**Background**
A public transport operator repairs steel vehicle frames, ramps and platform parts in several workshops. The work is too large to bring to a fixed welding robot, and skilled welders are scarce. The operator is tendering for a mobile welding cart with a collaborative robot arm. One person pushes it to the job and teaches the seam by hand.

**Goals**
- MIG/MAG welding at up to 350 A with a water-cooled torch.
- A six-axis arm with a payload of 5 kg at the tool flange, torch included, held without pause anywhere within 800 mm reach.
- Return to a taught point within ±0.1 mm.
- Seams from 0.3 to 2 m above the floor, with the torch held level.
- The arm must also work on steelwork up to 2 m from the cart. Two people carry it there, so it may weigh at most 45 kg with whatever it stands on.

**Constraints**
- 150 carts a year.
- Width at most 900 mm. Length at most 1.8 m, not counting the arm's overhang. Mass at most 300 kg.
- A push of 300 N on the handle, and 250 N of leads hung on the cart.
- Supply: 400 V, 32 A, three phases with neutral and earth.
- Tool flange to ISO 9409-1-50-4-M6. Torch with Euro connector. Wire on 15 kg spools.
- Grinding dust and splashes: the arm is to meet IP54. Air inside the cart stays within 20 K of the workshop's at full current.
- No welding current may pass through the arm.
- If power fails, the arm stops and stays up. A stop button is in reach at both ends of the cart and wherever the arm stands.
- The maker has a general machine and fabrication shop, with outside suppliers for castings, mouldings, forgings, gears, electronics, heat treatment and coating.

# The design

**What the brief asks of the structure**

The hard cases are the arm stretched level with 5 kg, the same arm standing on something other than the cart, and 300 N on a high handle. Length and width decide how the welding units are stacked.

**Where the arm stands**

1. *Two stations, one arm.* With the arm on the low front deck its shoulder is 475 mm up. The reach is 425 + 395 + 102 = 922 mm, so with its tool flange level the arm gets to about 1.4 m. The nozzle's 32° lean to the flange adds some 0.3 m to a level torch, still short of 2 m. On the cabinet roof the shoulder is at 1,388 mm. That covers 2 m, but the roof's edge keeps the arm from hanging straight down, so low seams are left to the deck. The arm therefore moves between the two.

2. *A base of three switchable magnets.* A bolted pedestal would need prepared holes in every workpiece. Each magnet is rated at 270 kgf. To tip the base over two magnets' outer ends, the third must be torn off at 242 mm: 2,650 N × 0.242 m = 640 N m, against 200 from the shoulder when its brake slips (point 8). Thin or rusty work holds less. Each magnet has an ON contact in the stop loop, but that shows only that its lever is on. A sensor of the magnet's pull must replace it, set by tests on thin and rusty plate to open the loop before 200 N m could tip the base. It also needs its own 24 V feed through the arm's lead, since a stop cuts the 48 V and the loop could then not close again. The model that follows lacks this sensor and the larger modules of point 7; both must be made before its release.

3. *Pegs on the cart.* Deck and roof each carry two Ø12 stainless pegs, 141 mm apart. One enters a hole and the other a slot, so the arm returns to one place, but for 0.03 mm of play: ±0.03 / 141 × 800 = ±0.17 mm at 800 mm reach. After each move the base must therefore be pushed round the same way against its pegs, and held there while the magnets are switched on. At a braking torque of 200 N m (point 8) they carry 200 / 0.141 = 1.42 kN each. The deck is 8 mm steel, and so is the plate under the roof. Against 200 N m each magnet must pull 200 / 0.242 = 830 N, under a third of its rating; that it does so through the paint must be measured at both places. Loose work has no pegs, so there the seam is taught again.

4. *A phenolic plate between foot and base.* It is 25 mm thick, and no screw or dowel crosses it from foot to base.

**Joints that hold a seam**

5. *Strain wave gears.* One arcminute of backlash in a planetary gear is 0.23 mm at 800 mm, already over the limit. The 100:1 gears have their circular spline driven, which makes the ratio 101. At 180°/s the motor turns at 3,030 rpm.

6. *Two module sizes.* J1 to J3 use size 25 gears (87 N m rated, 150 peak), J4 to J6 size 14 (10 and 28). With one size throughout, motor and gear alone would weigh 2.1 kg instead of 0.6 at each wrist joint: 3 × 1.5 kg × 9.81 × 0.85 m = 38 N m more on the shoulder.

7. *What the shoulder needs.* Stretched level, a load centred at the flange gives 5 × 9.81 × 0.92 = 45 N m, and 5 N m more for each 100 mm that its centre lies further out. I estimate 77 from the arm itself, 122 in all. That is under peak but over rated torque. J4 needs an estimated 13 N m against 10 rated. A larger shoulder gear would cure J2, but would add mass to an arm that people carry. About 5 kg is left under the 45, so J2 must get that gear and J4 and J5 the next size. These make two more module sizes, with housings, motors, loads and brakes worked out anew; until then a time limit stands at long reach.

8. *A brake that slips.* A sprung pin drops between the spokes of a star on the motor shaft. A rigid star would send the rotor's whole energy through the gear. This one is clamped between friction linings: 220 N × 0.3 × 2 faces × 15 mm = 2 N m, or 200 at the joint. If friction falls to 0.2 it still holds 133, above the 122 needed with the load at the flange. A load centred 220 mm further out uses that up, so at each start the drives must test the brakes above the load of the stretched arm, whatever its pose, and keep it locked if one slips. This routine isn't in the model yet.

9. *Hollow shafts and plain links.* Power and CAN pairs run through the joints from board to board. The upper arm is a 90 × 3 mm aluminium tube. At 200 N m, when the brake slips, it sees 200,000 / 17,260 = 12 MPa.

**Fitting the welding plant into 900 mm by 1.8 m**

10. *Welding source over cooler.* Side by side they need 300 + 280 = 580 mm, and the cabinet is 463 inside. One behind the other, the 500 mm cooler would bring the length to about 2.06 m. Stacked, the source's panel is at hand height and the cooler's tank stands below it.

11. *Wire feeder outside, on a side shelf.* Beside the source only 163 mm is left for a 180 mm feeder. Outside, the feeder can be taken off and rolled to distant work. Its spool faces the cabinet, so it is changed with the feeder off the shelf. Its wheels sink into slots in the shelf.

12. *Hose in a conduit.* The torch hose runs through a Ø60 steel tube with bends of 180 mm radius, apart from the mains. The tube passes the Euro plug, so the hose can be drawn out for roof work. The arm's lead lies coiled on the deck: 14 turns × π × 0.145 m = 6.4 m to draw out.

13. *Air through filters, out below.* Side walls and side door take air in through mats. A baffle keeps the hot air at the rear, over three fans under the deck. At an estimated 2.5 kW of heat and 500 m³/h the rise is 2,500 / (1.2 × 1,005 × 0.139) = 15 K.

**Taking the push**

14. *Handle on posts, not on sheet.* The cabinet is 1.5 mm steel. The handle's screws pass through it into two 8 mm posts welded to the deck. At a post's foot, 150 N × 980 mm on an 8 × 40 section gives 69 MPa.

15. *Stability.* I put the mass centre 60 mm toward the feeder. With the casters swivelled inward, at least 100 mm is left to the tipping line: 264 kg × 9.81 × 0.1 = 259 N m, against 200 from the shoulder when its brake slips. Leads of 250 N at the hanger's end hang near the rear axle, where that line is 0.28 m out: they take 250 × (0.49 − 0.28) = 53 and leave 206. The 100 mm is the least, at the casters. At the mass centre, an estimated 0.46 m behind them, it is about 160, which leaves 414 − 53 = 361. Still left out is the sideways force of a braking arm, which on the roof acts 1.39 m up: it must be worked out, and the arm's speed there limited to suit.

**How the pieces are made at 150 carts a year**

- Deck, posts, brackets, doors and cabinet: laser-cut steel, bent or rolled, then welded and powder coated. Corners are plain cylinders, so no press tools are needed.
- Frame: 30 × 30 × 2 square tube, sawn.
- Six joint housings and the elbow: A356 sand castings, with only ends, seats, sockets and holes machined. The housings' branches and cable ways would waste much metal if cut from solid.
- Shafts, end shields, flanges, covers and rings: turned. Journals, nose and wave generator seat are ground in one chucking.
- Magnet carrier and torch crank: milled.
- Grip shell and tablet cradle: printed PA12, which suits their undercuts and clips.
- Bought: motors, gears, bearings, encoders, magnets, wheels, welding plant, controls and tablet.

**Order of assembly**

1. Build each joint module from both ends: seal, stator, rotor and end shield, then gear and output flange, then brake, encoders and drive board.
2. Join J1, J2 and the upper arm on the bench, where a straight driver reaches their radial screws. Set them on the foot, which is already bolted to the magnetic base, and add the remaining modules outward.
3. Plug in the harness, close the caps, and then add grip and torch.
4. Weld and coat the chassis. The caster pad has 1 mm of room at each side between the skirt's faces; with none it might need dressing before welding. Fit fans, wheels and controls.
5. Lower the cabinet over the posts with 2 mm of room at each side, and slide in shims.
6. Slide in source and cooler from the rear. Fit cowl, door, handle and feeder.
7. Set the arm over its pegs, push it round against them and switch on the magnets.

For service, the cooler comes out through the rear door. The source also needs door and cowl off; the cowl has four screws.

**Check against the brief**

| Target | Verdict |
|---|---|
| 350 A; 400 V, 32 A | Met by the ratings of source and torch, and by 22 + 1 + 5 = 28 A from the mains; the source's duty cycle at 350 A must be asked of its maker |
| Reach 800 mm | Met: 922 mm |
| 5 kg held without pause to 800 mm | Missed: about 680 mm. Grip and torch alone (2.3 kg) hold to about 820. J4 and J5 also draw on peak torque with the full load |
| ±0.1 mm | To be tested; missed after a move unless the base is held against its pegs |
| Seams 0.3 to 2 m | Within the arm's reach from one station or the other; the hose's run to be tested |
| Steelwork 2 m away | Within reach, with the feeder rolled alongside. Missed on thin or rusty work where the magnets hold too weakly: nothing shows it until their pull is sensed (point 2), and the arm then stays stopped there |
| Arm and base 45 kg | About 40 kg estimated, before the larger modules of point 7, which may use up the 5 kg left; to be weighed |
| Width 900 mm | Met: 801 mm |
| Length 1.8 m | Met: 1,561 mm with the front magnet's lever swung out |
| Mass 300 kg | Planned at 230 kg; the pieces add up to about 264, without leads and coolant. With 250 N of leads that is 289, and point 7 adds more: to be added up anew, then weighed |
| Push 300 N | Met: 69 MPa in the posts, or 138 if one takes it all, against 235 for S235 |
| Leads 250 N | Met with the load at the hanger's end: 20 MPa at its root, and at most 250 × 262 / 427 = 153 MPa in the post's leg, if the cross tube carried nothing. With the push shared by both posts that makes 222, under S235's 235, but with all of it on this post 291: open until the cross tube's share is worked out |
| Flange, Euro connector, 15 kg spool | Met for the flange (four M6 on Ø50) and the Euro socket. The spool is drawn at Ø270, but 15 kg spools are normally Ø300: the feeder's room for one must be checked |
| IP54 | To be tested |
| 20 K | 15 K calculated; to be tested |
| Arm insulated | Met at foot and torch; to be tested |
| Stops and stays up | Open: the brake holds 200 N m against 122, but only 133 if friction falls to 0.2, too close for an estimated load. To be worked out anew with point 7, then tested |
| Stop buttons | Met: rear fascia, roof and arm base |

Weak spots that stay open:
- The torch hose is too short for the shoulder's whole range, so the controller keeps the arm within it. If that bars any seam from 0.3 to 2 m, the hose must be longer.
- Joint limits are in software, with no hard stops. An overrun would twist the harness, so each joint needs a stop, or the controller a safety-rated limit.

design.py (build123d, millimetres) builds the pieces and their assembly, and ends with product, the parts list, where each made piece names the folder of its shop programs. Its other words: bodies: what moves as one, the first standing still; joins: how the copies of a body hold; joints: a tree, each at 0 in the pose drawn; stops: copies that meet at the end of a range; couples: gears, screws, belts and cables; rolls: how it runs on the floor; cables: drawn only; order: each copy with the way it comes from, and how far; show: about six seconds of the product at work; along: threaded on before the wire is fixed; carries: the load of its use; yearly: how many are made in a year; spec: the ratings, loads, sizes and flows of such a product; drives: what moves each axis; tools: tool points with their payload. Part 1 of 6:

FILE: design.py
"""Mobile cobot MIG/MAG welding cart: a six-axis 5 kg arm on a magnetic base, on a hand-pushed cabinet cart."""

import math
from collections import namedtuple
from functools import cache
from types import SimpleNamespace as Sizes

from build123d import *


# ---------------------------------------------------------------- the arm's axes
ARM_Y, FOOT_Z = -1041, 323  # J1 stands on the cart's centre line; the origin lies under the rear axle
SHOULDER_HEIGHT, UPPER_ARM, FOREARM, FLANGE_REACH = 152, 425, 395, 100
POSE = (20.5, -90, 80.5, -86.5, -90, 12)
LIMITS = ((-175, 175), (-265, 85), (-160, 160), (-265, 85), (-175, 175), (-175, 175))  # on the deck, the controller's safety zones keep the arm off the cart and the torch within its hose's length
RATIO = 101  # 100:1 strain wave gear, flexspline held and circular spline driven

# ---------------------------------------------------------------- the joint modules
# z runs along the barrel from the branch's axis toward the cap, x along the branch. Screws are (thread, length).
LARGE = Sizes(
    name="Large", barrel=116, neck=115, blend=3, cap=84, out=68, branch=70, ring=5, ring_bore=96, band=12, band_seat=113,
    socket=100, spigot=12, spigot_bore=85, radial_screw=(4, 12), radial_screws=12, radial_at=6, dowel=(4, 12),
    room=98, cover_rim=101.6, cap_circle=107, cap_screw=(3, 10), window=(72, -12, 38, 14), sleeve=90, window_from=30,
    flange=8, cord=2.5, cord_seat=106, flange_circle=77, flange_screw=(4, 16), flange_screws=16,
    tube=16, tube_end=15, tube_bore=12, nose=20, nose_seal=26, tube_bearing="6702", tube_seat=21, tube_split=17.7,
    reducer=110, reducer_seat=-30, reducer_ring=22, reducer_pilot=76, reducer_circle=102, reducer_screw=(4, 30), reducer_screws=12, spline=63.4, race=88, cam=10,  # size 25
    seal=35, seal_width=4, lip=32, bearing="6805", journal=25, bearing_seat=37, bearing_width=7, ring_split=28.8, front_bearing=-22,
    stator=76, stator_bore=46, stator_from=-11, stator_to=23, winding_room=68, rotor_bore=32, collar=36,
    shoulder=27, shield=9, shield_pilot=2.5, rear_bearing=25.5, spring=1.5, shield_circle=87, shield_screw=(4, 16), shield_flat=40, lead_circle=62, lead_hole=8,
    shaft_bore=17, shaft_end=22, flat=10.2, star=40, star_root=34, clip=1.2, clip_groove=21, clip_lug=4.2, ring_seat=20,
    disc_bore=22.4, disc_thick=0.6, disc_free=1.35, disc_fitted=0.8, clutch=220, lining_bore=26,  # the disc springs' force in N; the clutch slips at 2 N m, 200 at the joint
    motor_ring=40, output_ring=29, pillar_circle=84, board=94, board_hole=22,
    plugs=dict(tube_power=(-26, 0), tube_bus=(17, 0), branch_power=(10, 21), branch_bus=(29, 6), motor=(26, -23), brake=(1, 40), encoders=(-22, 33)),
    motor_lead=4, watts=400, size=25, rated=87, peak=150, grams=dict(stator=620, rotor=170, flexspline=640, spline=560, cam=110),
)
SMALL = Sizes(
    name="Small", barrel=78, neck=77, blend=3, cap=58, out=54, branch=48, ring=4, ring_bore=63, band=9, band_seat=75.4,
    socket=66, spigot=9, spigot_bore=52, radial_screw=(3, 10), radial_screws=6, radial_at=4.5, dowel=(3, 10),
    room=64, cover_rim=66.4, cap_circle=71, cap_screw=(2.5, 8), window=(44, -10, 25, 11), sleeve=59, window_from=21,
    flange=6, cord=2, cord_seat=67, flange_circle=44, flange_screw=(3, 12), flange_screws=8,
    tube=10.6, tube_end=10, tube_bore=8, nose=13, nose_seal=19, tube_bearing="6700", tube_seat=15, tube_split=12,
    reducer=70, reducer_seat=-25, reducer_ring=18, reducer_pilot=50, reducer_circle=64, reducer_screw=(3, 25), reducer_screws=8, spline=35.6, race=54, cam=7,  # size 14
    seal=24, seal_width=3, lip=22.5, bearing="6803", journal=17, bearing_seat=26, bearing_width=5, ring_split=19.9, front_bearing=-19,
    stator=50, stator_bore=30, stator_from=-11, stator_to=11, winding_room=44, rotor_bore=21, collar=24,
    shoulder=15, shield=6, shield_pilot=2, rear_bearing=13.5, spring=1, shield_circle=57, shield_screw=(3, 12), shield_flat=26.5, lead_circle=40, lead_hole=6,
    shaft_bore=11.4, shaft_end=15, flat=6.9, star=28, star_root=22, clip=1, clip_groove=14.3, clip_lug=3.6, ring_seat=13.5,
    disc_bore=15.2, disc_thick=0.35, disc_free=0.8, disc_fitted=0.5, clutch=66, lining_bore=17,  # it slips at 0.39 N m, 39 at the joint
    motor_ring=28, output_ring=20, pillar_circle=55, board=63, board_hole=14,
    plugs=dict(tube_power=(-20.5, 0), tube_bus=(11.5, 0), branch_power=(2, 15.5), branch_bus=(19, 3), motor=(14.5, -14), brake=(2, 26.5), encoders=(-15.5, 18.5)),
    motor_lead=3, watts=100, size=14, rated=10, peak=28, grams=dict(stator=150, rotor=45, flexspline=210, spline=170, cam=30),
)
JOINT_SIZES = (LARGE, LARGE, LARGE, SMALL, SMALL, SMALL)
JOINT_GAP, PILOT_PLAY, GLUE_GAP, LEAD_IN = 1, 0.09, 0.05, 0.5  # plays are on the diameter and come off the shaft
GEAR_PLAY, CAM_PRESS = 0.01, 0.02  # on the pilots that centre gear and rotor, and under the wave generator, which so runs within 0.02 of the gear's axis
SPIGOT_PLAY = 0.04  # a spigot is turned within 0.01 and its socket bored H7, so that the radial screws draw the socket down onto it
SKIRT_PLAY, PILOT_DEPTH, SOCKET_ROOM, SINK = 0.4, 2, 0.5, 0.2
CAP_ANGLES, SHIELD_ANGLES, PILLAR_ANGLES = (60, 180, 300), (60, 180, 300), (30, 150, 270)
SOLENOID_ANGLE, LEAD_ANGLE = 105, 222
SOLENOID = Sizes(length=15, width=10, height=10, ears=16, ear=1.5, pin=5, guide=7, stroke=3, gap=1.5, clear=0.8, screw=(2.5, 6), ohms=72)
STAR_THICK, STAR_SPOKES, STAR_SPOKE, STAR_CORNER, CLUTCH_WASHER, LINING = 1.5, 3, 5, 0.5, 1.5, 0.5  # a spoke's width is that at its root
PILLAR, SPACER, SPACER_STUD, PILLAR_FLATS, BOARD, COVER = 15, 5, 8, 5, 1.6, 1.5
BRIDGE, TUBE_BEARING, READ_GAP, RING_SEAT = 2, 4, 0.5, 2
BOARD_NOTCHES = ((0, 9, 8), (LEAD_ANGLE, 6, 7), (SOLENOID_ANGLE, 6, 5))  # (angle, width, depth): harness and leads come up through these
POWER_PAIR, BUS_PAIR = 4, 2  # across the harness's twisted pairs
CAP_CORD, CAP_GLAND = 1, 0.8  # the O-ring under each cover, and the height it is squeezed to

# ---------------------------------------------------------------- links, foot and magnetic base
UPPER_TUBE, FORE_TUBE, TUBE_WALL, WELD_SPIGOT = 90, 70, 3, 8
ARM_COLLAR, ARM_CONE, WRIST_COLLAR, WRIST_CONE = 10, 20, 5, 14
ELBOW_END, ELBOW_WALLS = 110, (11, 8.5, 6.5, 6.5, 6.5, 6.5, 7)
# the elbow's sections, each a circle from the inside of the bend (x, z) to the outside
ELBOW_ROWS = (((58, 12), (-58, 12)), ((58, 21), (-57, 36)), ((60, 28), (-47, 67)), ((66, 33), (-20, 93)), ((78, 35), (25, 104)), ((94, 35), (70, 105)), ((110, 35), (110, 105)))
FOOT = Sizes(rim=149, flange=14, flare=66, circle=132, scallop=16, scallop_circle=133, seat=13, dowel=8, dowel_circle=140, bore=108, throat=88, turn=-30)
INSULATOR = Sizes(d=178, thick=25, bore=30, circle=84, sunk=11, washer=2, dowel_circle=110)
BUSH = Sizes(d=12, land=12, length=11.5, flange=22, thick=3, knurl=0.08)  # shorter than its land, so that the screw squeezes the plate
PEG = Sizes(d=12, play=0.03, land=7, height=30, tip=4, spigot=10, press=0.04, depth=7, circle=163, angles=(30, 150), slot=14)
CONNECTOR = Sizes(flange=50, thick=3, circle=40, body=26, outlet=22, reach=48)
CARRIER = Sizes(short=91, long=75, lug=106, lug_top=82, lift=1, room=(72, 63), corner=11, roof=16, window=(62, 44, 11), window_z=41, screw_span=28)
MAGNET = Sizes(length=106, width=66, height=67, stem_at=64, stem=18, handle=22, handle_z=98, tail=35, tip=115, short_tip=68, throw=90)
MAGNET_ANGLES = (-90, 30, 150)
CONTACT_Z, CONTACT_HOLE = 60, 5  # where the lead of a magnet's ON contact passes the carrier's wall
STOP_PLATE = Sizes(angle=210, width=84, height=52, thick=2, screws=(-37, 37))  # over the carrier's far window

# ---------------------------------------------------------------- tool head, grip and torch; z runs from the flange toward the work, x toward the torch
HEAD = Sizes(room=58, floor=15, circle=50, recess=31.5, recess_depth=6, bore=10, dowel=6, board=54, pillar_circle=42, button=12, button_z=29, button_angle=25)  # ISO 9409-1-50-4-M6
HEAD.plugs = dict(power=(-16, 0), bus=(0, 10.5), keypad=(10.7, -1), button=(13, -11))  # on the tool board
GRIP = Sizes(length=124, flange=63, flange_thick=8, core=38, circle=27, wall=3, pad=(40, 74), pad_z=78, pad_face=34, pad_floor=24, key_pitch=(11.5, 14), keys_at=-6, light_at=33, peg=6, peg_at=28)
GRIP.bore, GRIP.lead_hole, GRIP.plug_hole, GRIP.pad_socket, GRIP.pad_screws, GRIP.pad_seat = 16, 10, 14, (8, 6, 3), ((-13.5, 28), (13.5, 28)), 3.5
TOOL_SOCKET = Sizes(shank=8, flats=13, collar=2.5, m=8, engaged=5, plug=10, plug_length=28)  # M8, four pins, IEC 61076-2-104
TAPPING = Sizes(d=2.9, length=9.5, head=5.5, height=2.4, pilot=2.3, boss=7)  # ISO 7049
GRIP.rows = ((40, 0), (40, 11), (36, 20), (28, 28), (29, 42), (33, 58), (35, 80), (35, 104), (36, 124))  # (radius, z)
TORCH_PLATE = Sizes(d=74, thick=10, reach=82, width=32, screws=(48, 68))
BRACKET_DOWEL = Sizes(d=4, length=10, core=((0, -13.5), (0, 13.5)), crank=((58, -10), (58, 10)))
DOWEL_SEAT = Sizes(depth=BRACKET_DOWEL.length / 2 + 1, hole=BRACKET_DOWEL.d + 0.03, slot=(BRACKET_DOWEL.d + 0.04, 5), lead_in=0.3)  # slip fits on ISO 2338 m6
TORCH_AT, TORCH_LEAN, NECK_BEND = (158, 186), 21, 11
CLAMP = Sizes(d=56, bore=36, length=38, flat=26, slit=2.5, screw_at=23, screws=(10, 28), seat=7, mounts=(17, 31))
CRANK = Sizes(toe=30, tab=9, knee=((100, 134), (130, 155)), heel=(83, 160), back=50, rise=10, notch=5)
TORCH = Sizes(shank=30, lower=34, upper=40, step=142, top=322, neck=15, bend_at=212, nozzle_at=46, nozzle=27, nozzle_length=62, cable=29)
TORCH_KEY = Sizes(width=2.2, reach=20, length=14)  # on the shank; it stands in the slits of sleeve and clamp

# ---------------------------------------------------------------- chassis
DECK = Sizes(half=250, front=-1145, rear=250, corner=130, top=197, rim=50, plate=8, skirt=3, seam=-480)
TONGUE = Sizes(width=80, beyond=5)  # the deck plate runs on under the whole of the front magnet
DECK_WINDOWS = Sizes(half=120, spans=((-830, -600), (-570, -420), (-380, 10)))  # they lighten the deck between its rails
PAN = Sizes(thick=1, lap=4, head_room=14, drain=(0, -200, 5))
BOX, BOX_WALL, RAIL_X, RAIL_Y = 30, 2, 140, (-1060, -30)
WHEEL = Sizes(d=300, width=46, track=570, axle=20, bar=25, recess=10, dish=210, hub=56, spokes=3, bracket_x=232)
CASTER = Sizes(d=104, width=50, track=400, y=-935, trail=40, plate=(92, 104), holes=(75, 84), top=151, fork=3, pad_play=1)  # the pad's room at each side, between the skirt's faces
SHELF = Sizes(out=492, front=-758, rear=-208, thick=3, lip=14, guard=396, nest=(26, 36))
RACK_X, RACK_Y, RACK_TOP = 175, (-500, 40), 535
POST = Sizes(leg=(-25, 15), head=(-110, 15), head_from=900, top=1070, shim=2, shim_d=110)  # the cabinet comes down over the posts with a shim's room at each side
POST.window, POST.eye = ((-80, 900), (-5, 775), (-5, 900)), 50  # they lighten its head
BAFFLE = Sizes(half=228, top=1103, play=3, leads=((186, 960), (-188, 890), (-200, 245)))  # (x, z) of its grommets
EXHAUST = Sizes(xs=(-130, 0, 130), y=112, size=120, thick=38, holes=105)  # three fans under the deck
PANEL = Sizes(x=60, y=-710, width=270, height=800, flange=30, thick=2, cable_z=228, window=(170, 330, 600))

# ---------------------------------------------------------------- cabinet
CABINET = Sizes(half=233, front=-880, rear=228, corner=95, top=1110, sheet=1.5, seam=100, door_top=820, gap=2, roof_end=-10)
COWL = Sizes(crown=150, slope=57, hollow=130, lip=851)  # the top edge runs over the crown, down the slope and through the hollow to the lip
WINDOW = Sizes(width=120, low=285, high=789, lap=12, thick=3)
RIB, RIB_THICK, COWL_RIB_THICK, RIB_FROM, DOOR_PIVOT, DOOR_PIN = 30, 4, 6, 105, (-216, 150), 8  # the open door stands clear of welding source and cooler
LEDGE = Sizes(y=58, length=76, screws=(-26, 26), play=1, washer=0.6)
PIVOT_SCREW = Sizes(m=8, length=10, dog=5.5, dog_length=4.25)  # ISO 4028
FINGER_NOTCH = Sizes(depth=22, low=715, high=805)  # in the rear door's free edge
ROOF_PLATE = Sizes(thick=8, y=-640, width=110, reach=310)
ROOF_STOP, STOP_HOLE = (-50, -460), 22.4  # the roof's stop button is in reach from the tablet and from the arm's end of the cart
MAIN_SWITCH = Sizes(at=BAFFLE.leads[0], width=66, below=105, above=55, depth=78, tab=16, gland=(32, 22), boss=48, play=3, thick=4, spindle=12, throw=90)
FASCIA = Sizes(wall=1.5, play=1, back=100, brow=62, drop=6, opening=(304, 868, 1014), screws=((100, 208), (213, 125)), stop=BAFFLE.leads[1], stud_z=960)
SIDE_DOOR = Sizes(front=-755, rear=-500, low=270, high=1005, handle_y=-539, handle_z=641, handle_span=128, hinge_in=7, hinge_back=6, hinges=(300, 975))
SIDE_VENTS = Sizes(y=-47, z=272, pitch=(49, 18), count=(9, 10), slot=(28, 7))
FEEDER_VENTS = Sizes(y=-245, z=SIDE_VENTS.z, pitch=SIDE_VENTS.pitch, count=(7, 13), slot=SIDE_VENTS.slot)  # in the other wall, behind the feeder
VENT_FILTER = Sizes(rim=7, thick=10, hollow=4)
LOCK = Sizes(case=(30, 160), height=7, handle=(18, 120, 8), barrel=20, spindle=12, square=8, cam=(44, 20, 4), play=0.6, throw=90)
DOOR_STRIP = Sizes(width=25, thick=3, length=700, lap=10, stiffener_y=-575)
DOOR_VENTS = Sizes(y=-682, z=(334, 778), pitch=(40, 20), count=(2, 9), slot=(24, 5))
FILTER_MAT = Sizes(width=76, height=176, thick=8)  # behind each field of the door's vents
CLEAT = Sizes(leg=30, length=40, thick=3, hole=17.5, front_x=100, side_y=-560)
HANDLE = Sizes(pivot=(-50, 965), bar=(80, 1177), bar_d=32, root=58, tip=26, thick=10, disc=120, disc_thick=8, circle=84, shell_hole=11)
HANGER = Sizes(tube=40, wall=3, out=493, disc=115, thick=5)
TABLET = Sizes(y=-480, z=1017, length=264, height=170, thick=9, frame=8, depth=25, x=265)
TABLET_BRACKET = Sizes(front=-609, webs=(-545, -400), rear=-365, low=889, high=1004, thick=3, wall_screws=((-585, 945), (-585, 985), (-378, 965)))
CRADLE = Sizes(wall=3, lip=4, clip=(90, 4), corner=(30, 3), jack=(6, 66))  # (length, height) of the clips and corner pieces on its long edges; (diameter, height) of the hole in its front edge
CRADLE.screws, CRADLE.tongue, CRADLE.slit, CRADLE.barb, CRADLE.flare = ((-510, 950), (-510, 988), (-430, 950), (-430, 988)), (37, 40), 1.5, 1.2, 2
TORCH_INLET, ARM_INLET = (22, 1043), (0, 238)  # (x, z) in the front wall
FEEDER_OUTLET, BUNDLE_OUTLET, GAS_INLET, MAINS_INLET, WORK_OUTLET = (-168, 447), (65, 755), (36, 630), (48, 880), (65, 688)  # (y, z) in the side wall
GLAND, BUNDLE_GLAND, GAS_COUPLING = Sizes(m=32, flats=40, bore=22), Sizes(m=40, flats=50, bore=32), Sizes(m=16, flats=22, bore=6)
GROMMET_HOLE, GROMMET_BORE, THREAD_PLAY = 40, 22, 0.5
HOSE_HOLE, HOSE_BORE, HOSE_LIP, BRUSH_HOLE, BRUSH_BORE = 64, 34, 4, 94, 80  # with its slit grommet out, the front hole passes the Euro plug
CONDUIT = Sizes(d=60, wall=1.5, radius=180, y=-140, mouth=560, turn=-680, gap=16, bush=3)
LINER_BEND = 150  # the least radius for the welding wire's liner
LEAD_COIL = Sizes(x=-105, y=-735, d=190, layers=4, quarters=14, pitch=13, lead=12)  # quarter turns in each layer
LEAD_CLAMP = Sizes(y=-585, width=44, length=20, height=18, screws=(-15, 15), squeeze=0.5)
EARTH_BOLT, EARTH_STUDS = (-815, 250), ((-497, 320), (-700, 560), (118, 300))  # (y, z) on the electrical plate; on the shell's jamb, the side door and the rear door

# ---------------------------------------------------------------- bought units
WELDER = Sizes(width=300, front=-560, rear=70, height=495, feet=240, bezel=(335, 478), chamfer=(32, 18), strip=(8, 40))
WELDER.lamps, WELDER.displays = ((-45, 421), (-60, 398), (-82, 398), (-90, 365)), ((78, 390), (30, 390))
OUTLETS = Sizes(x=128, minus=560, plus=645, control=725, boss=6)  # on the welding source's rear, beside its grille
WELD_PLUG = Sizes(pin=13, pin_length=20, lead=5, head=34, length=45, tail=28, reach=55, lean=20)  # angled twist-lock plug 35-50, IEC 60974-12
COOLER = Sizes(width=280, front=-440, rear=60, height=300, feet=((100, -400), (100, 30)), filler=(26, 118), couplings=((120, 130), (120, 90)), outlet=(106, 132, 150, 285))
FEEDER = Sizes(inner=300, wall=390, face=432, outer=472, front=-741, waist=-620, step=-525, deck=503, top=622, rear=-250, floor=262, spool=(262, -665, 462), spool_d=270, spool_width=100, wheel=62, bundle=(-400, 450))
FEEDER.seam, FEEDER.cover_screws, FEEDER.couplings, FEEDER.gusset = -567, ((-500, 531), (-500, 426)), ((-705, 392), (-668, 392), (-700, 312)), (14, 380, 430)  # the gusset's width, knee and top
FEEDER.bosses, FEEDER.eye = ((-704, 474, 16), (-705, 437, 24), (-672, 440, 36)), (-698, 458)  # (y, z, diameter) in the window of its side, and the hole between them
WIRE_DRIVE = Sizes(x=FEEDER.spool[0] + FEEDER.spool_width / 2, z=337, front=-530, rear=-430, half=22, top=385, inlet=30)  # the feed rolls' case, in the spool's plane
EURO = Sizes(m=33, socket=15, engaged=12, d=48, length=92)  # Euro torch connector, M33 x 2
# (name, y, z, width, height, depth, feet) on the electrical plate
CONTROLS = (("Arm controller", -675, 873, 180, 245, 45, 2), ("Power box", -805, 875, 60, 240, 125, 2), ("Router", -740, 695, 100, 80, 30, 2), ("Switchgear", -710, 465, 250, 350, 140, 4))
CONTROL_POCKET, CONTROL_FOOT, DIN_ROWS = 24, 2, (-75, 75)  # the feet lie in the units' corners; the switchgear has two rows of 12 modules
FAN = Sizes(y=-631, z=695, size=92, thick=25, holes=82.5)

PITCH = {2.5: 0.45, 3: 0.5, 4: 0.7, 5: 0.8, 6: 1, 8: 1.25, 10: 0.75, 12: 1.75}  # M10 is the tool socket's fine thread
TAP_DRILL = {2.5: 2.05, 3: 2.5, 4: 3.3, 5: 4.2, 6: 5, 8: 6.8, 10: 9.2}
CLEARANCE = {2.5: 2.9, 3: 3.4, 4: 4.5, 5: 5.5, 6: 6.6, 8: 9}
CAP_HEAD = {2.5: 4.5, 3: 5.5, 4: 7, 5: 8.5, 6: 10, 8: 13}
CLINCH = {4: (5.4, 7.9), 5: (6.4, 8.7)}  # shank and body of a self-clinching nut
KEY = {2.5: 2, 3: 2.5, 4: 3, 5: 4, 6: 5, 8: 6}
UP, DOWN = (0, 0, 1), (0, 0, -1)
ON_FLOOR = (Align.CENTER, Align.CENTER, Align.MIN)

# ================================================================ drawing aids
Drilled = namedtuple("Drilled", "at along d depth thread length sink step reamed", defaults=(0, 0, 0, None, False))


def polar(d, angle, z=0):
    return (d / 2 * math.cos(math.radians(angle)), d / 2 * math.sin(math.radians(angle)), z)


def spaced(count):
    return [360 / count * (k + 0.5) for k in range(count)]


def tapped(at, along, m, length, through=False):
    """A blind thread is drilled three pitches deeper."""
    return Drilled(at, along, TAP_DRILL[m], length + (0.5 if through else 3 * PITCH[m]), m, length + 0.5 * through)


def clear(at, along, m, depth, sunk=False, step=None):
    """A screw's clearance hole, countersunk for ISO 10642 or counterbored by step = (diameter, depth)."""
    return Drilled(at, along, CLEARANCE[m], depth, sink=2.24 * m + 2 * SINK if sunk else 0, step=step)


def facing(at, way):
    return Location(Plane(at, z_dir=way))


def outline(corners):
    """A face through (x, y) or (x, y, radius) corners."""
    spots, edges, ends = [Vector(*c[:2]) for c in corners], [], []
    for k, (spot, corner) in enumerate(zip(spots, corners)):
        radius = corner[2] if len(corner) > 2 else 0
        back, ahead = (spots[k - 1] - spot).normalized(), (spots[(k + 1) % len(spots)] - spot).normalized()
        half = math.radians(back.get_angle(ahead)) / 2
        run = radius / math.tan(half) if radius else 0
        ends.append((spot + back * run, spot + (back + ahead).normalized() * (radius / math.sin(half) - radius) if radius else None, spot + ahead * run))
    for k, (start, middle, end) in enumerate(ends):
        if (start - ends[k - 1][2]).length > 1e-6:
            edges.append(Edge.make_line(ends[k - 1][2], start))
        if middle is not None:
            edges.append(Edge.make_three_point_arc(start, middle, end))
    face = Face(Wire(edges))
    return face if face.normal_at().Z > 0 else -face


def chamfered(corners):
    """A turned profile of (r, z) or (r, z, chamfer) corners, as plain points."""
    points = []
    for k, corner in enumerate(corners):
        if len(corner) == 2:
            points.append(corner)
            continue
        for other in (corners[k - 1], corners[(k + 1) % len(corners)]):
            share = corner[2] / math.dist(corner[:2], other[:2])
            points.append((corner[0] + (other[0] - corner[0]) * share, corner[1] + (other[1] - corner[1]) * share))
    return points


def section(corners):
    """The half section of a round piece, to revolve about Z."""
    return Plane.XZ * outline(chamfered(corners))


def ring_section(bore, outside, low, high, edge=0):
    broken = (edge,) if edge else ()
    return section([(bore / 2, low), (outside / 2, low, *broken), (outside / 2, high, *broken), (bore / 2, high)])


def drillings(holes):
    """What drills, taps and countersinks take away."""
    tools = []
    for hole in holes:
        r = hole.d / 2
        mouth = [(0, -0.01), (r, -0.01)]
        if hole.thread:
            mouth = [(0, -0.01), (hole.thread / 2, -0.01), (hole.thread / 2, hole.length), (r, hole.length)]
        if hole.sink:
            mouth = [(0, -0.01), (hole.sink / 2 + 0.01, -0.01), (r, hole.sink / 2 - r)]
        if hole.step:
            mouth = [(0, -0.01), (hole.step[0] / 2, -0.01), (hole.step[0] / 2, hole.step[1]), (r, hole.step[1])]
        floor = [(r, hole.depth)] * (mouth[-1][1] < hole.depth) + [(0, hole.depth + 0.6 * r)]
        tools.append(facing(hole.at, hole.along) * Solid.revolve(section(mouth + floor), 360, Axis.Z))
    return tools


def rod(start, end, d):
    way = Vector(end) - Vector(start)
    return Solid.make_cylinder(d / 2, way.length, Plane(start, z_dir=way))


def block(x0, x1, y0, y1, z0, z1):
    return Solid.make_box(x1 - x0, y1 - y0, z1 - z0, Plane((x0, y0, z0)))


def oblong(x0, x1, y0, y1, radius=0):
    return outline([(x0, y0, radius), (x1, y0, radius), (x1, y1, radius), (x0, y1, radius)])


def slot(x, y, length, width):
    return oblong(x - length / 2, x + length / 2, y - width / 2, y + width / 2, min(length, width) / 2)


def disc(x, y, d):
    return Face(Wire.make_circle(d / 2, Plane((x, y, 0))))


def folded(line, thick, radius):
    """The section of a bent strip: line is one face of the sheet, and the metal lies to its left. radius is the inside one."""
    spots = [Vector(*p) for p in line]
    ways = [(b - a).normalized() for a, b in zip(spots, spots[1:])]
    near, far = [], []
    for k, spot in enumerate(spots):
        before, after = ways[max(k - 1, 0)], ways[min(k, len(ways) - 1)]
        turn = before.cross(after).Z
        left = Vector(-before.Y - after.Y, before.X + after.X) / (1 + before.dot(after))
        near.append((spot.X, spot.Y, (radius + thick * (turn > 0)) * (abs(turn) > 1e-6)))
        far.append((spot.X + left.X * thick, spot.Y + left.Y * thick, (radius + thick * (turn < 0)) * (abs(turn) > 1e-6)))
    return outline(near + far[::-1])


def straights(line, radius):
    """The ends of the straights of a line whose corners are rounded, each with its way."""
    spots = [Vector(p) for p in line]
    ways = [(b - a).normalized() for a, b in zip(spots, spots[1:])]
    runs = [0, *[radius * math.tan(math.radians(a.get_angle(b)) / 2) for a, b in zip(ways, ways[1:])], 0]
    return [(at, way) for k, way in enumerate(ways) for at in (spots[k] + way * runs[k], spots[k + 1] - way * runs[k + 1])]


def plain_ring(bore, outside, low, high, edge=0):
    with BuildPart() as ring:
        revolve(ring_section(bore, outside, low, high, edge), Axis.Z)
    return ring.part


def turned(profile, holes=()):
    with BuildPart() as piece:
        revolve(section(profile), Axis.Z)
        if holes:
            add(drillings(holes), mode=Mode.SUBTRACT)
    return piece.part


def plate(face, thick, holes=()):
    with BuildPart() as piece:
        extrude(face, thick, dir=UP)
        if holes:
            add(drillings(holes), mode=Mode.SUBTRACT)
    return piece.part


# ================================================================ joint modules
for _s in (LARGE, SMALL):
    _s.top = _s.cap - _s.ring  # the housing's end under the cap
    _s.skirt = JOINT_GAP - _s.out  # its other end
    _s.flange_top = _s.flange - _s.out
    _s.cam_from = _s.flange_top + PILOT_DEPTH
    _s.seal_from = _s.reducer_seat + PILOT_DEPTH
    _s.shield_top = _s.shoulder + _s.shield
    _s.nose_floor = _s.flange_top + 1.5 - _s.seal_width  # of the flange's recess for the inner seal
    _s.nose_from = _s.nose_floor + 0.5  # the rotor shaft's front end
    _s.star_from = _s.shield_top + (SOLENOID.height - STAR_THICK) / 2
    _s.clutch_from = _s.star_from - LINING - CLUTCH_WASHER - 2 * _s.disc_fitted  # on the shaft's shoulder: two disc springs, washer, lined star, washer, circlip
    _s.clip_from = _s.star_from + STAR_THICK + LINING + CLUTCH_WASHER
    _s.ring_from = _s.shield_top + SOLENOID.height  # the shoulder that the motor's encoder ring stands on
    _s.tail = _s.ring_from + RING_SEAT  # the rotor shaft's rear end
    _s.reader = _s.shield_top + PILLAR
    _s.bridge = _s.reader + BOARD
    _s.board_top = _s.bridge + BRIDGE + SPACER + BOARD
    _s.solenoid = _s.star / 2 + SOLENOID.gap  # the solenoid's front face


def branch_face(s):
    """The socket's mouth on a housing, z outward."""
    return Plane((s.branch, 0, 0), x_dir=UP, z_dir=(1, 0, 0))


def radial_way(s, mouth, angle):
    """A point on the band's seat, and the way from there to the socket's axis."""
    return tuple(mouth.from_local_coords(polar(s.band_seat, angle, -s.radial_at))), tuple(mouth.from_local_coords(polar(-2, angle)) - mouth.origin)


def socket_screws(s, mouth):
    """Countersunk screws round a socket whose mouth lies in that plane."""
    return [clear(*radial_way(s, mouth, a), s.radial_screw[0], (s.band_seat - s.socket) / 2 + 0.5, sunk=True) for a in spaced(s.radial_screws)]


def socket_holes(s, mouth):
    """Between the screws, one dowel clocks the spigot."""
    return [*socket_screws(s, mouth), Drilled(*radial_way(s, mouth, 0), s.dowel[0], (s.band_seat - s.socket) / 2 + 0.5, reamed=True)]


def spigot_holes(s, shoulder=0):
    wall, z = (s.socket - s.spigot_bore) / 2, shoulder - s.radial_at
    screws = [tapped(polar(s.socket, a, z), polar(-2, a), s.radial_screw[0], wall, through=True) for a in spaced(s.radial_screws)]
    return [*screws, Drilled(polar(s.socket, 0, z), polar(-2, 0), s.dowel[0], wall + 0.5, reamed=True)]


def housing_holes(s):
    return [
        *socket_holes(s, branch_face(s)),
        *[tapped(polar(s.cap_circle, a, s.top), DOWN, s.cap_screw[0], s.cap_screw[1] - s.ring + 2) for a in CAP_ANGLES],
        *[tapped(polar(s.shield_circle, a, s.shoulder), DOWN, s.shield_screw[0], s.shield_screw[1] - s.shield + 1.5) for a in SHIELD_ANGLES],
        *[tapped(polar(s.reducer_circle, a, s.reducer_seat), UP, s.reducer_screw[0], s.reducer_screw[1] - s.reducer_ring + 1.5) for a in spaced(s.reducer_screws)],
    ]


def housing_bores(s):
    """(diameter, from z) of each bore, from the output end to the cap."""
    return [
        (s.reducer + SKIRT_PLAY, s.skirt), (s.reducer_pilot, s.reducer_seat), (s.seal, s.seal_from), (s.lip, s.seal_from + s.seal_width),
        (s.bearing_seat, s.front_bearing), (s.winding_room, s.front_bearing + s.bearing_width), (s.stator, s.stator_from), (s.room, s.shoulder),
    ]


def housing_skin(s, stock=0):
    """Barrel and branch as cast, with that much stock on their ends."""
    with BuildPart() as skin:
        with Locations(Location((0, 0, s.skirt - stock), (0, 0, 180))):
            Cylinder(s.barrel / 2, s.top - s.skirt + 2 * stock, align=ON_FLOOR)
        with Locations(branch_face(s).offset(stock)):
            Cylinder(s.neck / 2, s.branch + stock, align=(Align.CENTER, Align.CENTER, Align.MAX))
        fillet([e for e in skin.edges() if e.geom_type == GeomType.BSPLINE], s.blend)
    return skin.part


def cable_window(s):
    """The cored way from the branch's socket, past the stator's sleeve, into the room under the cap."""
    width, low, high, corner = s.window
    with BuildPart() as way:
        extrude(Plane.YZ.offset(s.window_from) * oblong(-width / 2, width / 2, low, high, corner), s.branch - s.window_from)
        with Locations((0, 0, low - 1)):
            Cylinder(s.sleeve / 2, s.shoulder - low + 1, align=ON_FLOOR, rotation=(0, 0, 180), mode=Mode.SUBTRACT)
    return way.part


def socket_section(s):
    return section([(0, 1), (s.socket / 2 + LEAD_IN, 1), (s.socket / 2 + LEAD_IN, 0), (s.socket / 2, -LEAD_IN), (s.socket / 2, -s.spigot - SOCKET_ROOM), (0, -s.spigot - SOCKET_ROOM)])


@cache
def housing(s_name):
    s = {"Large": LARGE, "Small": SMALL}[s_name]
    bores, skin, window, mouth = housing_bores(s), housing_skin(s), cable_window(s), branch_face(s)
    steps = []
    for k, (d, z) in enumerate(bores):
        end = bores[k + 1][1] if k + 1 < len(bores) else s.top
        steps += [(d / 2 + LEAD_IN, z), (d / 2, z + LEAD_IN)] if d in (s.reducer + SKIRT_PLAY, s.reducer_pilot, s.seal) and k < 3 else [(d / 2, z)]
        steps += [(d / 2, end - LEAD_IN), (d / 2 + LEAD_IN, end)] if d in (s.bearing_seat, s.stator) and k > 3 else [(d / 2, end)]
    with BuildPart() as piece:
        add(skin)
        revolve(section([(0, s.skirt), *steps, (0, s.top)]).rotate(Axis.Z, 180), Axis.Z, mode=Mode.SUBTRACT)
        add(window, mode=Mode.SUBTRACT)
        revolve(mouth * socket_section(s), Axis.X, mode=Mode.SUBTRACT)
        revolve(mouth * ring_section(s.band_seat, s.barrel + 20, -s.band, 1), Axis.X, mode=Mode.SUBTRACT)
        add(drillings(housing_holes(s)), mode=Mode.SUBTRACT)
    return piece.part


def make_large_housing():
    return housing("Large")


def make_small_housing():
    return housing("Small")


def shaft_profile(s, stock=0):
    """Journals, nose and the wave generator's seat are ground in one chucking, after the front end, on which the lip seals run, is induction-hardened."""
    end, journal, shoulder, seat = (s.shaft_end - GLUE_GAP) / 2, s.journal / 2 + 0.005 + stock, s.ring_split / 2 - 0.2, (s.rotor_bore - GLUE_GAP) / 2  # journals k5
    cam_to, bearing_to, magnet_from, magnet_to, nose = s.cam_from + s.cam, s.front_bearing + s.bearing_width, s.stator_from + 2, s.stator_to, s.nose / 2 + stock
    cam, ring = (s.shaft_end + CAM_PRESS) / 2 + stock, (s.ring_seat - GLUE_GAP) / 2
    return [
        (s.shaft_bore / 2, s.nose_from), (nose, s.nose_from, 0.3 + stock), (nose, s.cam_from), (cam, s.cam_from, 0.3 + stock), (cam, cam_to), (journal, cam_to, 0.4 + stock), (journal, bearing_to), (shoulder, bearing_to),
        (shoulder, magnet_from - 3), (s.collar / 2, magnet_from - 3), (s.collar / 2, magnet_from), (seat, magnet_from), (seat, magnet_to, 0.3), (shoulder, magnet_to),
        (shoulder, s.rear_bearing), (journal, s.rear_bearing), (journal, s.clutch_from, 0.2 + stock), (end, s.clutch_from), (end, s.ring_from, 0.2),
        (ring, s.ring_from), (ring, s.tail, 0.3), (s.shaft_bore / 2, s.tail, 0.3),
    ]


def shaft_flats(s):
    """A flat in front drives the wave generator, and one on the tail the clutch's washers."""
    return (s.cam_from - 1, s.cam_from + s.cam), (s.clutch_from, s.ring_from + 1)


def clip_groove(s):
    """(from z, to z); DIN 471"""
    return s.clip_from - 0.1, s.clip_from + s.clip


def rotor_shaft(s):
    with BuildPart() as shaft:
        revolve(section(shaft_profile(s)), Axis.Z)
        revolve(ring_section(s.clip_groove, s.collar, *clip_groove(s)), Axis.Z, mode=Mode.SUBTRACT)
        add([block(s.flat, s.collar, -s.collar, s.collar, low, high) for low, high in shaft_flats(s)], mode=Mode.SUBTRACT)
    return shaft.part


def make_large_rotor_shaft():
    return rotor_shaft(LARGE)


def make_small_rotor_shaft():
    return rotor_shaft(SMALL)


def shield_profile(s):
    low, floor, pilot = s.shoulder - s.shield_pilot, s.rear_bearing + s.bearing_width + s.spring, (s.stator - GEAR_PLAY) / 2
    seat = s.bearing_seat / 2 + 0.01  # H7: the ring slides under its wave spring until the retaining compound sets
    return [
        (seat, low, LEAD_IN), (pilot, low, LEAD_IN), (pilot, s.shoulder), (s.room / 2 - 0.5, s.shoulder), (s.room / 2 - 0.5, s.shield_top, 0.3),
        (s.lip / 2 - 1, s.shield_top), (s.lip / 2 - 1, floor), (seat, floor),
    ]


def solenoid_screws(s):
    return [tuple(Vector(s.solenoid + SOLENOID.length / 2 - 2, side * SOLENOID.ears / 2, s.shield_top).rotate(Axis.Z, SOLENOID_ANGLE)) for side in (1, -1)]


def lead_hole(s):
    return Drilled(polar(s.lead_circle, LEAD_ANGLE, s.shield_top), DOWN, s.lead_hole, s.shield + s.shield_pilot + 0.5)


def lead_slot(s):
    """Open to the rim, so that the motor's lead goes in from the side with its plug on."""
    return Rot(0, 0, LEAD_ANGLE) * oblong(s.lead_circle / 2, s.room, -(s.motor_lead + 1) / 2, (s.motor_lead + 1) / 2)


def shield_holes(s):
    whole = s.shield + s.shield_pilot
    return [
        *[clear(polar(s.shield_circle, a, s.shield_top), DOWN, s.shield_screw[0], s.shield + 0.2) for a in SHIELD_ANGLES],
        *[tapped(polar(s.pillar_circle, a, s.shield_top), DOWN, 3, whole, through=True) for a in PILLAR_ANGLES],
        *[tapped(at, DOWN, SOLENOID.screw[0], whole, through=True) for at in solenoid_screws(s)],
    ]


def end_shield(s):
    with BuildPart() as shield:
        revolve(section(shield_profile(s)), Axis.Z)
        add(block(s.shield_flat, s.room, -s.room, s.room, 0, s.cap), mode=Mode.SUBTRACT)  # the harness passes this flat
        extrude(lead_slot(s), s.cap, dir=UP, mode=Mode.SUBTRACT)
        add(drillings([lead_hole(s), *shield_holes(s)]), mode=Mode.SUBTRACT)
    return shield.part


def make_large_end_shield():
    return end_shield(LARGE)


def make_small_end_shield():
    return end_shield(SMALL)


def flange_groove(s):
    """(from z, to z) of the O-ring's groove."""
    middle, width = (s.skirt + s.flange_top) / 2 - 0.3, 1.3 * s.cord
    return middle - width / 2, middle + width / 2


def flange_profile(s, grooved=True):
    spigot, rim, pilot, (low, high) = (s.socket - SPIGOT_PLAY) / 2, s.reducer / 2 - 0.1, (s.spline - GEAR_PLAY) / 2, flange_groove(s)
    groove, bore = [(rim, low), (s.cord_seat / 2, low), (s.cord_seat / 2, high), (rim, high)] * grooved, (s.tube_end + GLUE_GAP) / 2
    return [
        (bore, -s.out), (s.spigot_bore / 2, -s.out), (s.spigot_bore / 2, -s.out - s.spigot), (spigot, -s.out - s.spigot, LEAD_IN), (spigot, -s.out), (rim, -s.out),
        *groove, (rim, s.flange_top, 0.3), (pilot, s.flange_top), (pilot, s.flange_top + 1.5, 0.3), (s.nose_seal / 2, s.flange_top + 1.5, 0.3), (s.nose_seal / 2, s.nose_floor), (bore, s.nose_floor),
    ]


def flange_holes(s):
    return [clear(polar(s.flange_circle, a, s.flange_top), DOWN, s.flange_screw[0], s.flange + 0.5) for a in spaced(s.flange_screws)] + spigot_holes(s, -s.out)


def make_large_output_flange():
    return turned(flange_profile(LARGE), flange_holes(LARGE))


def make_small_output_flange():
    return turned(flange_profile(SMALL), flange_holes(SMALL))


def tube_profile(s):
    """One shoulder stands on the output flange and one carries the output encoder's ring, next to the bearing in the bridge."""
    end, bore, ring, top = s.tube_end / 2 - 0.005, s.tube_bore / 2, s.tail + READ_GAP, s.bridge + TUBE_BEARING  # ends h6
    return [(bore, -s.out, 0.3), (end, -s.out, 0.3), (end, s.nose_floor), (s.tube / 2, s.nose_floor), (s.tube / 2, ring), (end, ring), (end, top, 0.3), (bore, top, 0.3)]


def make_large_output_tube():
    return turned(tube_profile(LARGE))


def make_small_output_tube():
    return turned(tube_profile(SMALL))


def keyed_bore(s, play=0):
    """The round with a flat that sits on either end of the rotor shaft."""
    return (disc(0, 0, s.shaft_end + play) & oblong(-s.collar, s.flat + (play + GLUE_GAP) / 2, -s.collar, s.collar)).face()


def brake_spoke(s):
    """It widens toward its tip, so that either flank lies parallel to the pin that it meets and cannot push it back."""
    flare = math.asin(STAR_SPOKE / s.star_root) + math.asin(SOLENOID.pin / s.star_root)
    apex = SOLENOID.pin / 2 / math.sin(flare)
    half = (s.star - apex) * math.tan(flare)
    return (outline([(apex, 0), (s.star, -half), (s.star, half)]) & disc(0, 0, s.star)).face()


def brake_star(s):
    """Runs free on the shaft, lined on both faces, between two clutch washers. Caught by the pin it slips, and so brakes the joint at a third over its peak torque."""
    spoke = brake_spoke(s)
    with BuildPart() as star:
        with BuildSketch() as plan:
            Circle(s.star_root / 2)
            with PolarLocations(0, STAR_SPOKES, start_angle=SOLENOID_ANGLE + 180):
                add(spoke)
            fillet(plan.vertices(), STAR_CORNER)
            Circle(s.shaft_end / 2 + 0.1, mode=Mode.SUBTRACT)
        extrude(amount=STAR_THICK)
    return star.part


def make_large_brake_star():
    return brake_star(LARGE)


def make_small_brake_star():
    return brake_star(SMALL)


def clutch_washer(s):
    return plate(disc(0, 0, s.star_root) - keyed_bore(s, 0.2), CLUTCH_WASHER)


def make_large_clutch_washer():
    return clutch_washer(LARGE)


def make_small_clutch_washer():
    return clutch_washer(SMALL)


def board_holes(s):
    return [polar(s.pillar_circle, a)[:2] for a in PILLAR_ANGLES]


def three_arms(s, hub):
    """A disc with an arm to each pillar."""
    with BuildSketch() as arms:
        Circle(hub / 2)
        with PolarLocations(s.pillar_circle / 4, 3, start_angle=PILLAR_ANGLES[0]):
            SlotCenterToCenter(s.pillar_circle / 2, 7)
    return arms.sketch.face()


def bridge_outline(s):
    return three_arms(s, s.tube_seat + 8)


def bridge_holes(s):
    return [Drilled((0, 0, 0), UP, s.tube_seat, BRIDGE + 0.5, reamed=True), *[Drilled((x, y, 0), UP, 3.2, BRIDGE + 0.5) for x, y in board_holes(s)]]


def make_large_encoder_bridge():
    return plate(bridge_outline(LARGE), BRIDGE, bridge_holes(LARGE))


def make_small_encoder_bridge():
    return plate(bridge_outline(SMALL), BRIDGE, bridge_holes(SMALL))


def board_outline(d, hole, screws, notches=()):
    with BuildSketch() as board:
        Circle(d / 2)
        Circle(hole / 2, mode=Mode.SUBTRACT)
        with Locations(*screws):
            Circle(1.6, mode=Mode.SUBTRACT)
        for angle, width, depth in notches:
            add(Rot(0, 0, angle) * oblong(d / 2 - depth, d, -width / 2, width / 2, 2.5), mode=Mode.SUBTRACT)
    return board.sketch.face()


def drive_board_outline(s):
    """The board lies turned over about y: its electronics face the motor, and all its sockets the cap."""
    return board_outline(s.board, s.board_hole, board_holes(s), [(180 - angle, *size) for angle, *size in BOARD_NOTCHES])


def make_large_drive_board():
    return plate(drive_board_outline(LARGE), BOARD)


def make_small_drive_board():
    return plate(drive_board_outline(SMALL), BOARD)


def cover_profile(s):
    face, lip, rim = s.ring_bore / 2 - 0.15, s.room / 2 - 0.1, s.cover_rim / 2
    return [
        (0, s.ring - COVER), (face - 2, s.ring - COVER), (face - 2, 0), (lip, 0), (lip, CAP_GLAND), (rim, CAP_GLAND),
        (rim, CAP_GLAND + COVER), (face, CAP_GLAND + COVER), (face, s.ring, 0.4), (0, s.ring),
    ]


def make_large_cover():
    return turned(cover_profile(LARGE))


def make_small_cover():
    return turned(cover_profile(SMALL))


def cap_ring_profile(s):
    """The ring seats on the housing and presses the cover's rim onto its O-ring; its screws lie outside the seal."""
    rebate = s.cover_rim / 2 + 0.1
    return [(rebate, 0), (s.barrel / 2, 0), (s.barrel / 2, s.ring, s.ring / 5 - 0.4), (s.ring_bore / 2, s.ring), (s.ring_bore / 2, CAP_GLAND + COVER), (rebate, CAP_GLAND + COVER)]


def cap_ring_holes(s):
    return [clear(polar(s.cap_circle, a, s.ring), DOWN, s.cap_screw[0], s.ring + 0.5, sunk=True) for a in CAP_ANGLES]


def make_large_cap_ring():
    return turned(cap_ring_profile(LARGE), cap_ring_holes(LARGE))


def make_small_cap_ring():
    return turned(cap_ring_profile(SMALL), cap_ring_holes(SMALL))


def band(s):
    """Stretched over a socket's screws, and kept between the two shoulders."""
    return plain_ring(s.band_seat - 1.5, s.barrel, 0.2 - s.band, -0.2)


def make_large_band():
    return band(LARGE)


def make_small_band():
    return band(SMALL)

# ---------------------------------------------------------------- bought parts of a joint
def stator(s):
    inside, outside, stack = s.stator_bore / 2, (s.stator - GLUE_GAP) / 2, s.stator_to - 4
    coil = s.winding_room / 2 - 0.5
    return turned([
        (inside + 1, s.stator_from - 2.5, 0.8), (coil, s.stator_from - 2.5, 0.8), (coil, s.stator_from), (outside, s.stator_from, 0.3), (outside, stack), (coil, stack),
        (coil, s.stator_to, 1), (inside + 1, s.stator_to, 1), (inside + 1, stack), (inside, stack), (inside, s.stator_from), (inside + 1, s.stator_from),
    ])


def rotor(s):
    return plain_ring(s.rotor_bore, s.stator_bore - 1, s.stator_from + 2, s.stator_to)


def inner_ring(s):
    return plain_ring(s.journal, s.ring_split, 0, s.bearing_width)


def outer_ring(s):
    return plain_ring(s.ring_split + 0.5, s.bearing_seat, 0, s.bearing_width, 0.3)


def wave_spring(s):
    return plain_ring(s.ring_split + 2, s.bearing_seat - 0.4, 0, s.spring)


def tube_inner_ring(s):
    return plain_ring(s.tube_end, s.tube_split, 0, TUBE_BEARING)


def tube_outer_ring(s):
    return plain_ring(s.tube_split + 0.5, s.tube_seat, 0, TUBE_BEARING, 0.2)


def clutch_spring(s):
    """A disc spring as fitted, on the flat top of its curve: the stack's tolerances and the linings' wear hardly change its force."""
    inside, outside = s.disc_bore / 2, s.star_root / 2
    return turned([(inside, 0), (outside, s.disc_fitted - s.disc_thick), (outside, s.disc_fitted), (inside, s.disc_thick)])


def brake_lining(s):
    return plain_ring(s.lining_bore, s.star_root, 0, LINING)


def circlip(s):
    """DIN 471; its lugs stand on the side of the shaft's flat."""
    with BuildPart() as clip:
        with BuildSketch():
            add([disc(-0.4, 0, s.clip_groove + 4), oblong(0, s.clip_groove / 2 + s.clip_lug - 0.4, -4, 4, 1.5)])
            add([disc(0, 0, s.clip_groove), oblong(0, s.collar, -0.7, 0.7)], mode=Mode.SUBTRACT)
        extrude(amount=s.clip)
    return clip.part


def lip_seal(shaft, seat, w):
    """Its lip faces -z."""
    lip, case = shaft / 2 - 0.1, seat / 2 + 0.1
    return turned([(lip, 0.6), (lip + 0.9, 0), (lip + 1.4, w - 1), (case - 1, w - 1), (case - 1, 0), (case, 0), (case, w, 0.3), (lip + 0.7, w)])


def o_ring(bore, cord):
    with BuildPart() as ring:
        Torus((bore + cord) / 2, cord / 2)
    return ring.part


def raceway(s, side):
    """The crossed roller bearing's V, on its outer (1) or inner (-1) ring."""
    r, z, v = s.race / 2 + side * 0.05, s.reducer_seat - s.reducer_ring / 2 - 2, s.reducer_ring / 8
    return [(r, z - v), (r + v, z), (r, z + v)]


def spline_holes(s):
    return [Drilled(polar(s.flange_circle, a, s.flange_top), UP, s.flange_screw[0], s.flange_screw[1] - s.flange + 2) for a in spaced(s.flange_screws)]


def flexspline(s):
    """The hat-shaped flexspline with the output bearing's outer ring."""
    teeth, race, seat, pilot = s.spline / 2, s.race / 2 + 0.05, s.reducer_seat, (s.reducer_pilot - GEAR_PLAY) / 2
    profile = [
        (teeth - 0.9, s.cam_from), (teeth - 0.1, s.cam_from), (teeth - 0.1, seat - 3), (race, seat - 3), *raceway(s, 1)[::-1], (race, seat - s.reducer_ring),
        (s.reducer / 2, seat - s.reducer_ring), (s.reducer / 2, seat, 0.3), (pilot, seat), (pilot, s.seal_from - 0.2), (teeth - 0.9, s.seal_from - 0.2),
    ]
    return turned(profile, [clear(polar(s.reducer_circle, a, seat - s.reducer_ring), UP, s.reducer_screw[0], s.reducer_ring + 0.5) for a in spaced(s.reducer_screws)])


def circular_spline(s):
    """The circular spline with the output bearing's inner ring."""
    teeth, race, top = s.spline / 2, s.race / 2 - 0.05, s.reducer_seat - 4
    return turned([(teeth, s.flange_top), (race, s.flange_top), *raceway(s, -1), (race, top), (teeth + 1, top), (teeth + 1, s.cam_from + s.cam), (teeth, s.cam_from + s.cam)], spline_holes(s))


def wave_generator(s):
    return plate(Pos(0, 0, s.cam_from) * (disc(0, 0, s.spline - 1.9) - keyed_bore(s)), s.cam)


def motor_ring(s):
    """No wider than the star, so it passes the solenoid at any height."""
    seat, rim, track, top = s.ring_seat / 2, s.motor_ring / 2, s.output_ring / 2 + 1, s.reader - READ_GAP
    return turned([(seat, s.ring_from), (rim, s.ring_from), (rim, top), (track, top), (track, s.tail), (seat, s.tail)])


def output_ring(s):
    return plain_ring(s.tube_end + GLUE_GAP, s.output_ring, s.tail + READ_GAP, s.reader - READ_GAP)


def encoder_reader(s):
    """The outer ring of the tube's bearing stands on it."""
    return plate(three_arms(s, s.motor_ring) - [disc(0, 0, s.tube_split + 1.5), *[disc(x, y, 3.2) for x, y in board_holes(s)]], BOARD)


def lead_bush(s):
    """Slit rubber; it keeps the motor's lead off the end shield's edges."""
    bore, shank, head, low = s.motor_lead / 2 + 0.4, s.lead_hole / 2 + 0.15, s.lead_hole / 2 + 1.5, -s.shield - s.shield_pilot
    return turned([(bore, low), (shank, low, 0.4), (shank, 0), (head, 0), (head, 1.5), (bore, 1.5)])


def make_brake_solenoid():
    """x runs outward from its front face; its spring pushes the pin in between the star's spokes. To release, the drive backs the star off the pin
    and puts 48 V on the 12 V coil for 0.1 s: 1120 ampere-turns pull with 1.7 N at full stroke, 1.1 N when hot. It then holds at a fifth of that current."""
    k, ear_x = SOLENOID, SOLENOID.length / 2 - 2
    with BuildPart() as body:
        add(block(0, k.length, -k.width / 2, k.width / 2, 0, k.height))
        extrude(slot(ear_x, 0, 5.5, k.ears + 5.5), k.ear, dir=UP)
        add([rod((-1, 0, k.height / 2), (k.guide, 0, k.height / 2), k.pin + 0.1), rod((k.guide, 0, k.height / 2), (k.guide + k.stroke + 2, 0, k.height / 2), k.pin + 2.1)], mode=Mode.SUBTRACT)
        add([rod((ear_x, y, -1), (ear_x, y, 3), CLEARANCE[k.screw[0]]) for y in (-k.ears / 2, k.ears / 2)], mode=Mode.SUBTRACT)
    return body.part


def make_brake_pin():
    k, head = SOLENOID, SOLENOID.guide + SOLENOID.stroke
    with BuildPart() as pin:
        add([rod((k.clear - k.gap, 0, k.height / 2), (head, 0, k.height / 2), k.pin), rod((head, 0, k.height / 2), (head + 2, 0, k.height / 2), k.pin + 2)])
    return pin.part


def pillar(height, stud, hole):
    with BuildPart() as piece:
        with BuildSketch():
            RegularPolygon(PILLAR_FLATS / 2, 6, major_radius=False)
        extrude(amount=height)
        add(rod((0, 0, 0), (0, 0, -stud), 3))
        add(rod((0, 0, height), (0, 0, height - hole), 3), mode=Mode.SUBTRACT)
    return piece.part


def make_pillar():
    return pillar(PILLAR, 5, 5)


def make_spacer():
    return pillar(SPACER, SPACER_STUD, 4)


# ================================================================ links
FOOT_HEIGHT = SHOULDER_HEIGHT - LARGE.out
UPPER_TUBE_LENGTH = UPPER_ARM - 2 * (LARGE.branch + ARM_CONE)
FORE_AXIS = LARGE.branch  # from the elbow's mouth to the forearm's axis, which lies in J1's plane
FORE_TUBE_LENGTH = FOREARM - SMALL.branch - WRIST_CONE - ELBOW_END
LOW_MOUTH = Plane((0, 0, 0), x_dir=(1, 0, 0), z_dir=DOWN)  # the socket of elbow and tool head


def fitting_profile(s, collar, cone, tube):
    """A tube's end: spigot, collar, cone, and the stub that the tube is welded over."""
    spigot, stub = (s.socket - SPIGOT_PLAY) / 2, tube / 2 - TUBE_WALL - 0.1
    bore = [(stub - 4, cone + WELD_SPIGOT), (stub - 4, collar / 2), (s.spigot_bore / 2, collar / 2)] if stub - 4 < s.spigot_bore / 2 else [(s.spigot_bore / 2, cone + WELD_SPIGOT)]
    return [(s.spigot_bore / 2, -s.spigot), (spigot, -s.spigot, LEAD_IN), (spigot, 0), (s.barrel / 2, 0, 0.3), (s.barrel / 2, collar), (tube / 2, cone), (stub, cone), (stub, cone + WELD_SPIGOT, LEAD_IN), *bore]


ARM_FITTING = fitting_profile(LARGE, ARM_COLLAR, ARM_CONE, UPPER_TUBE)
WRIST_FITTING = fitting_profile(SMALL, WRIST_COLLAR, WRIST_CONE, FORE_TUBE)


def make_arm_fitting():
    return turned(ARM_FITTING, spigot_holes(LARGE))


def make_wrist_fitting():
    return turned(WRIST_FITTING, spigot_holes(SMALL))


def make_upper_arm_tube():
    return plain_ring(UPPER_TUBE - 2 * TUBE_WALL, UPPER_TUBE, 0, UPPER_TUBE_LENGTH)


def make_forearm_tube():
    return plain_ring(FORE_TUBE - 2 * TUBE_WALL, FORE_TUBE, 0, FORE_TUBE_LENGTH)


@cache
def elbow_loft(hollow=False):
    circles = []
    for (inner, outer), wall in zip(ELBOW_ROWS, ELBOW_WALLS):
        a, b = Vector(inner[0], 0, inner[1]), Vector(outer[0], 0, outer[1])
        circles.append(Wire.make_circle((a - b).length / 2 - wall * hollow, Plane((a + b) / 2, x_dir=a - b, z_dir=(a - b).cross(Vector(0, 1, 0)))))
    return Solid.make_loft(circles)
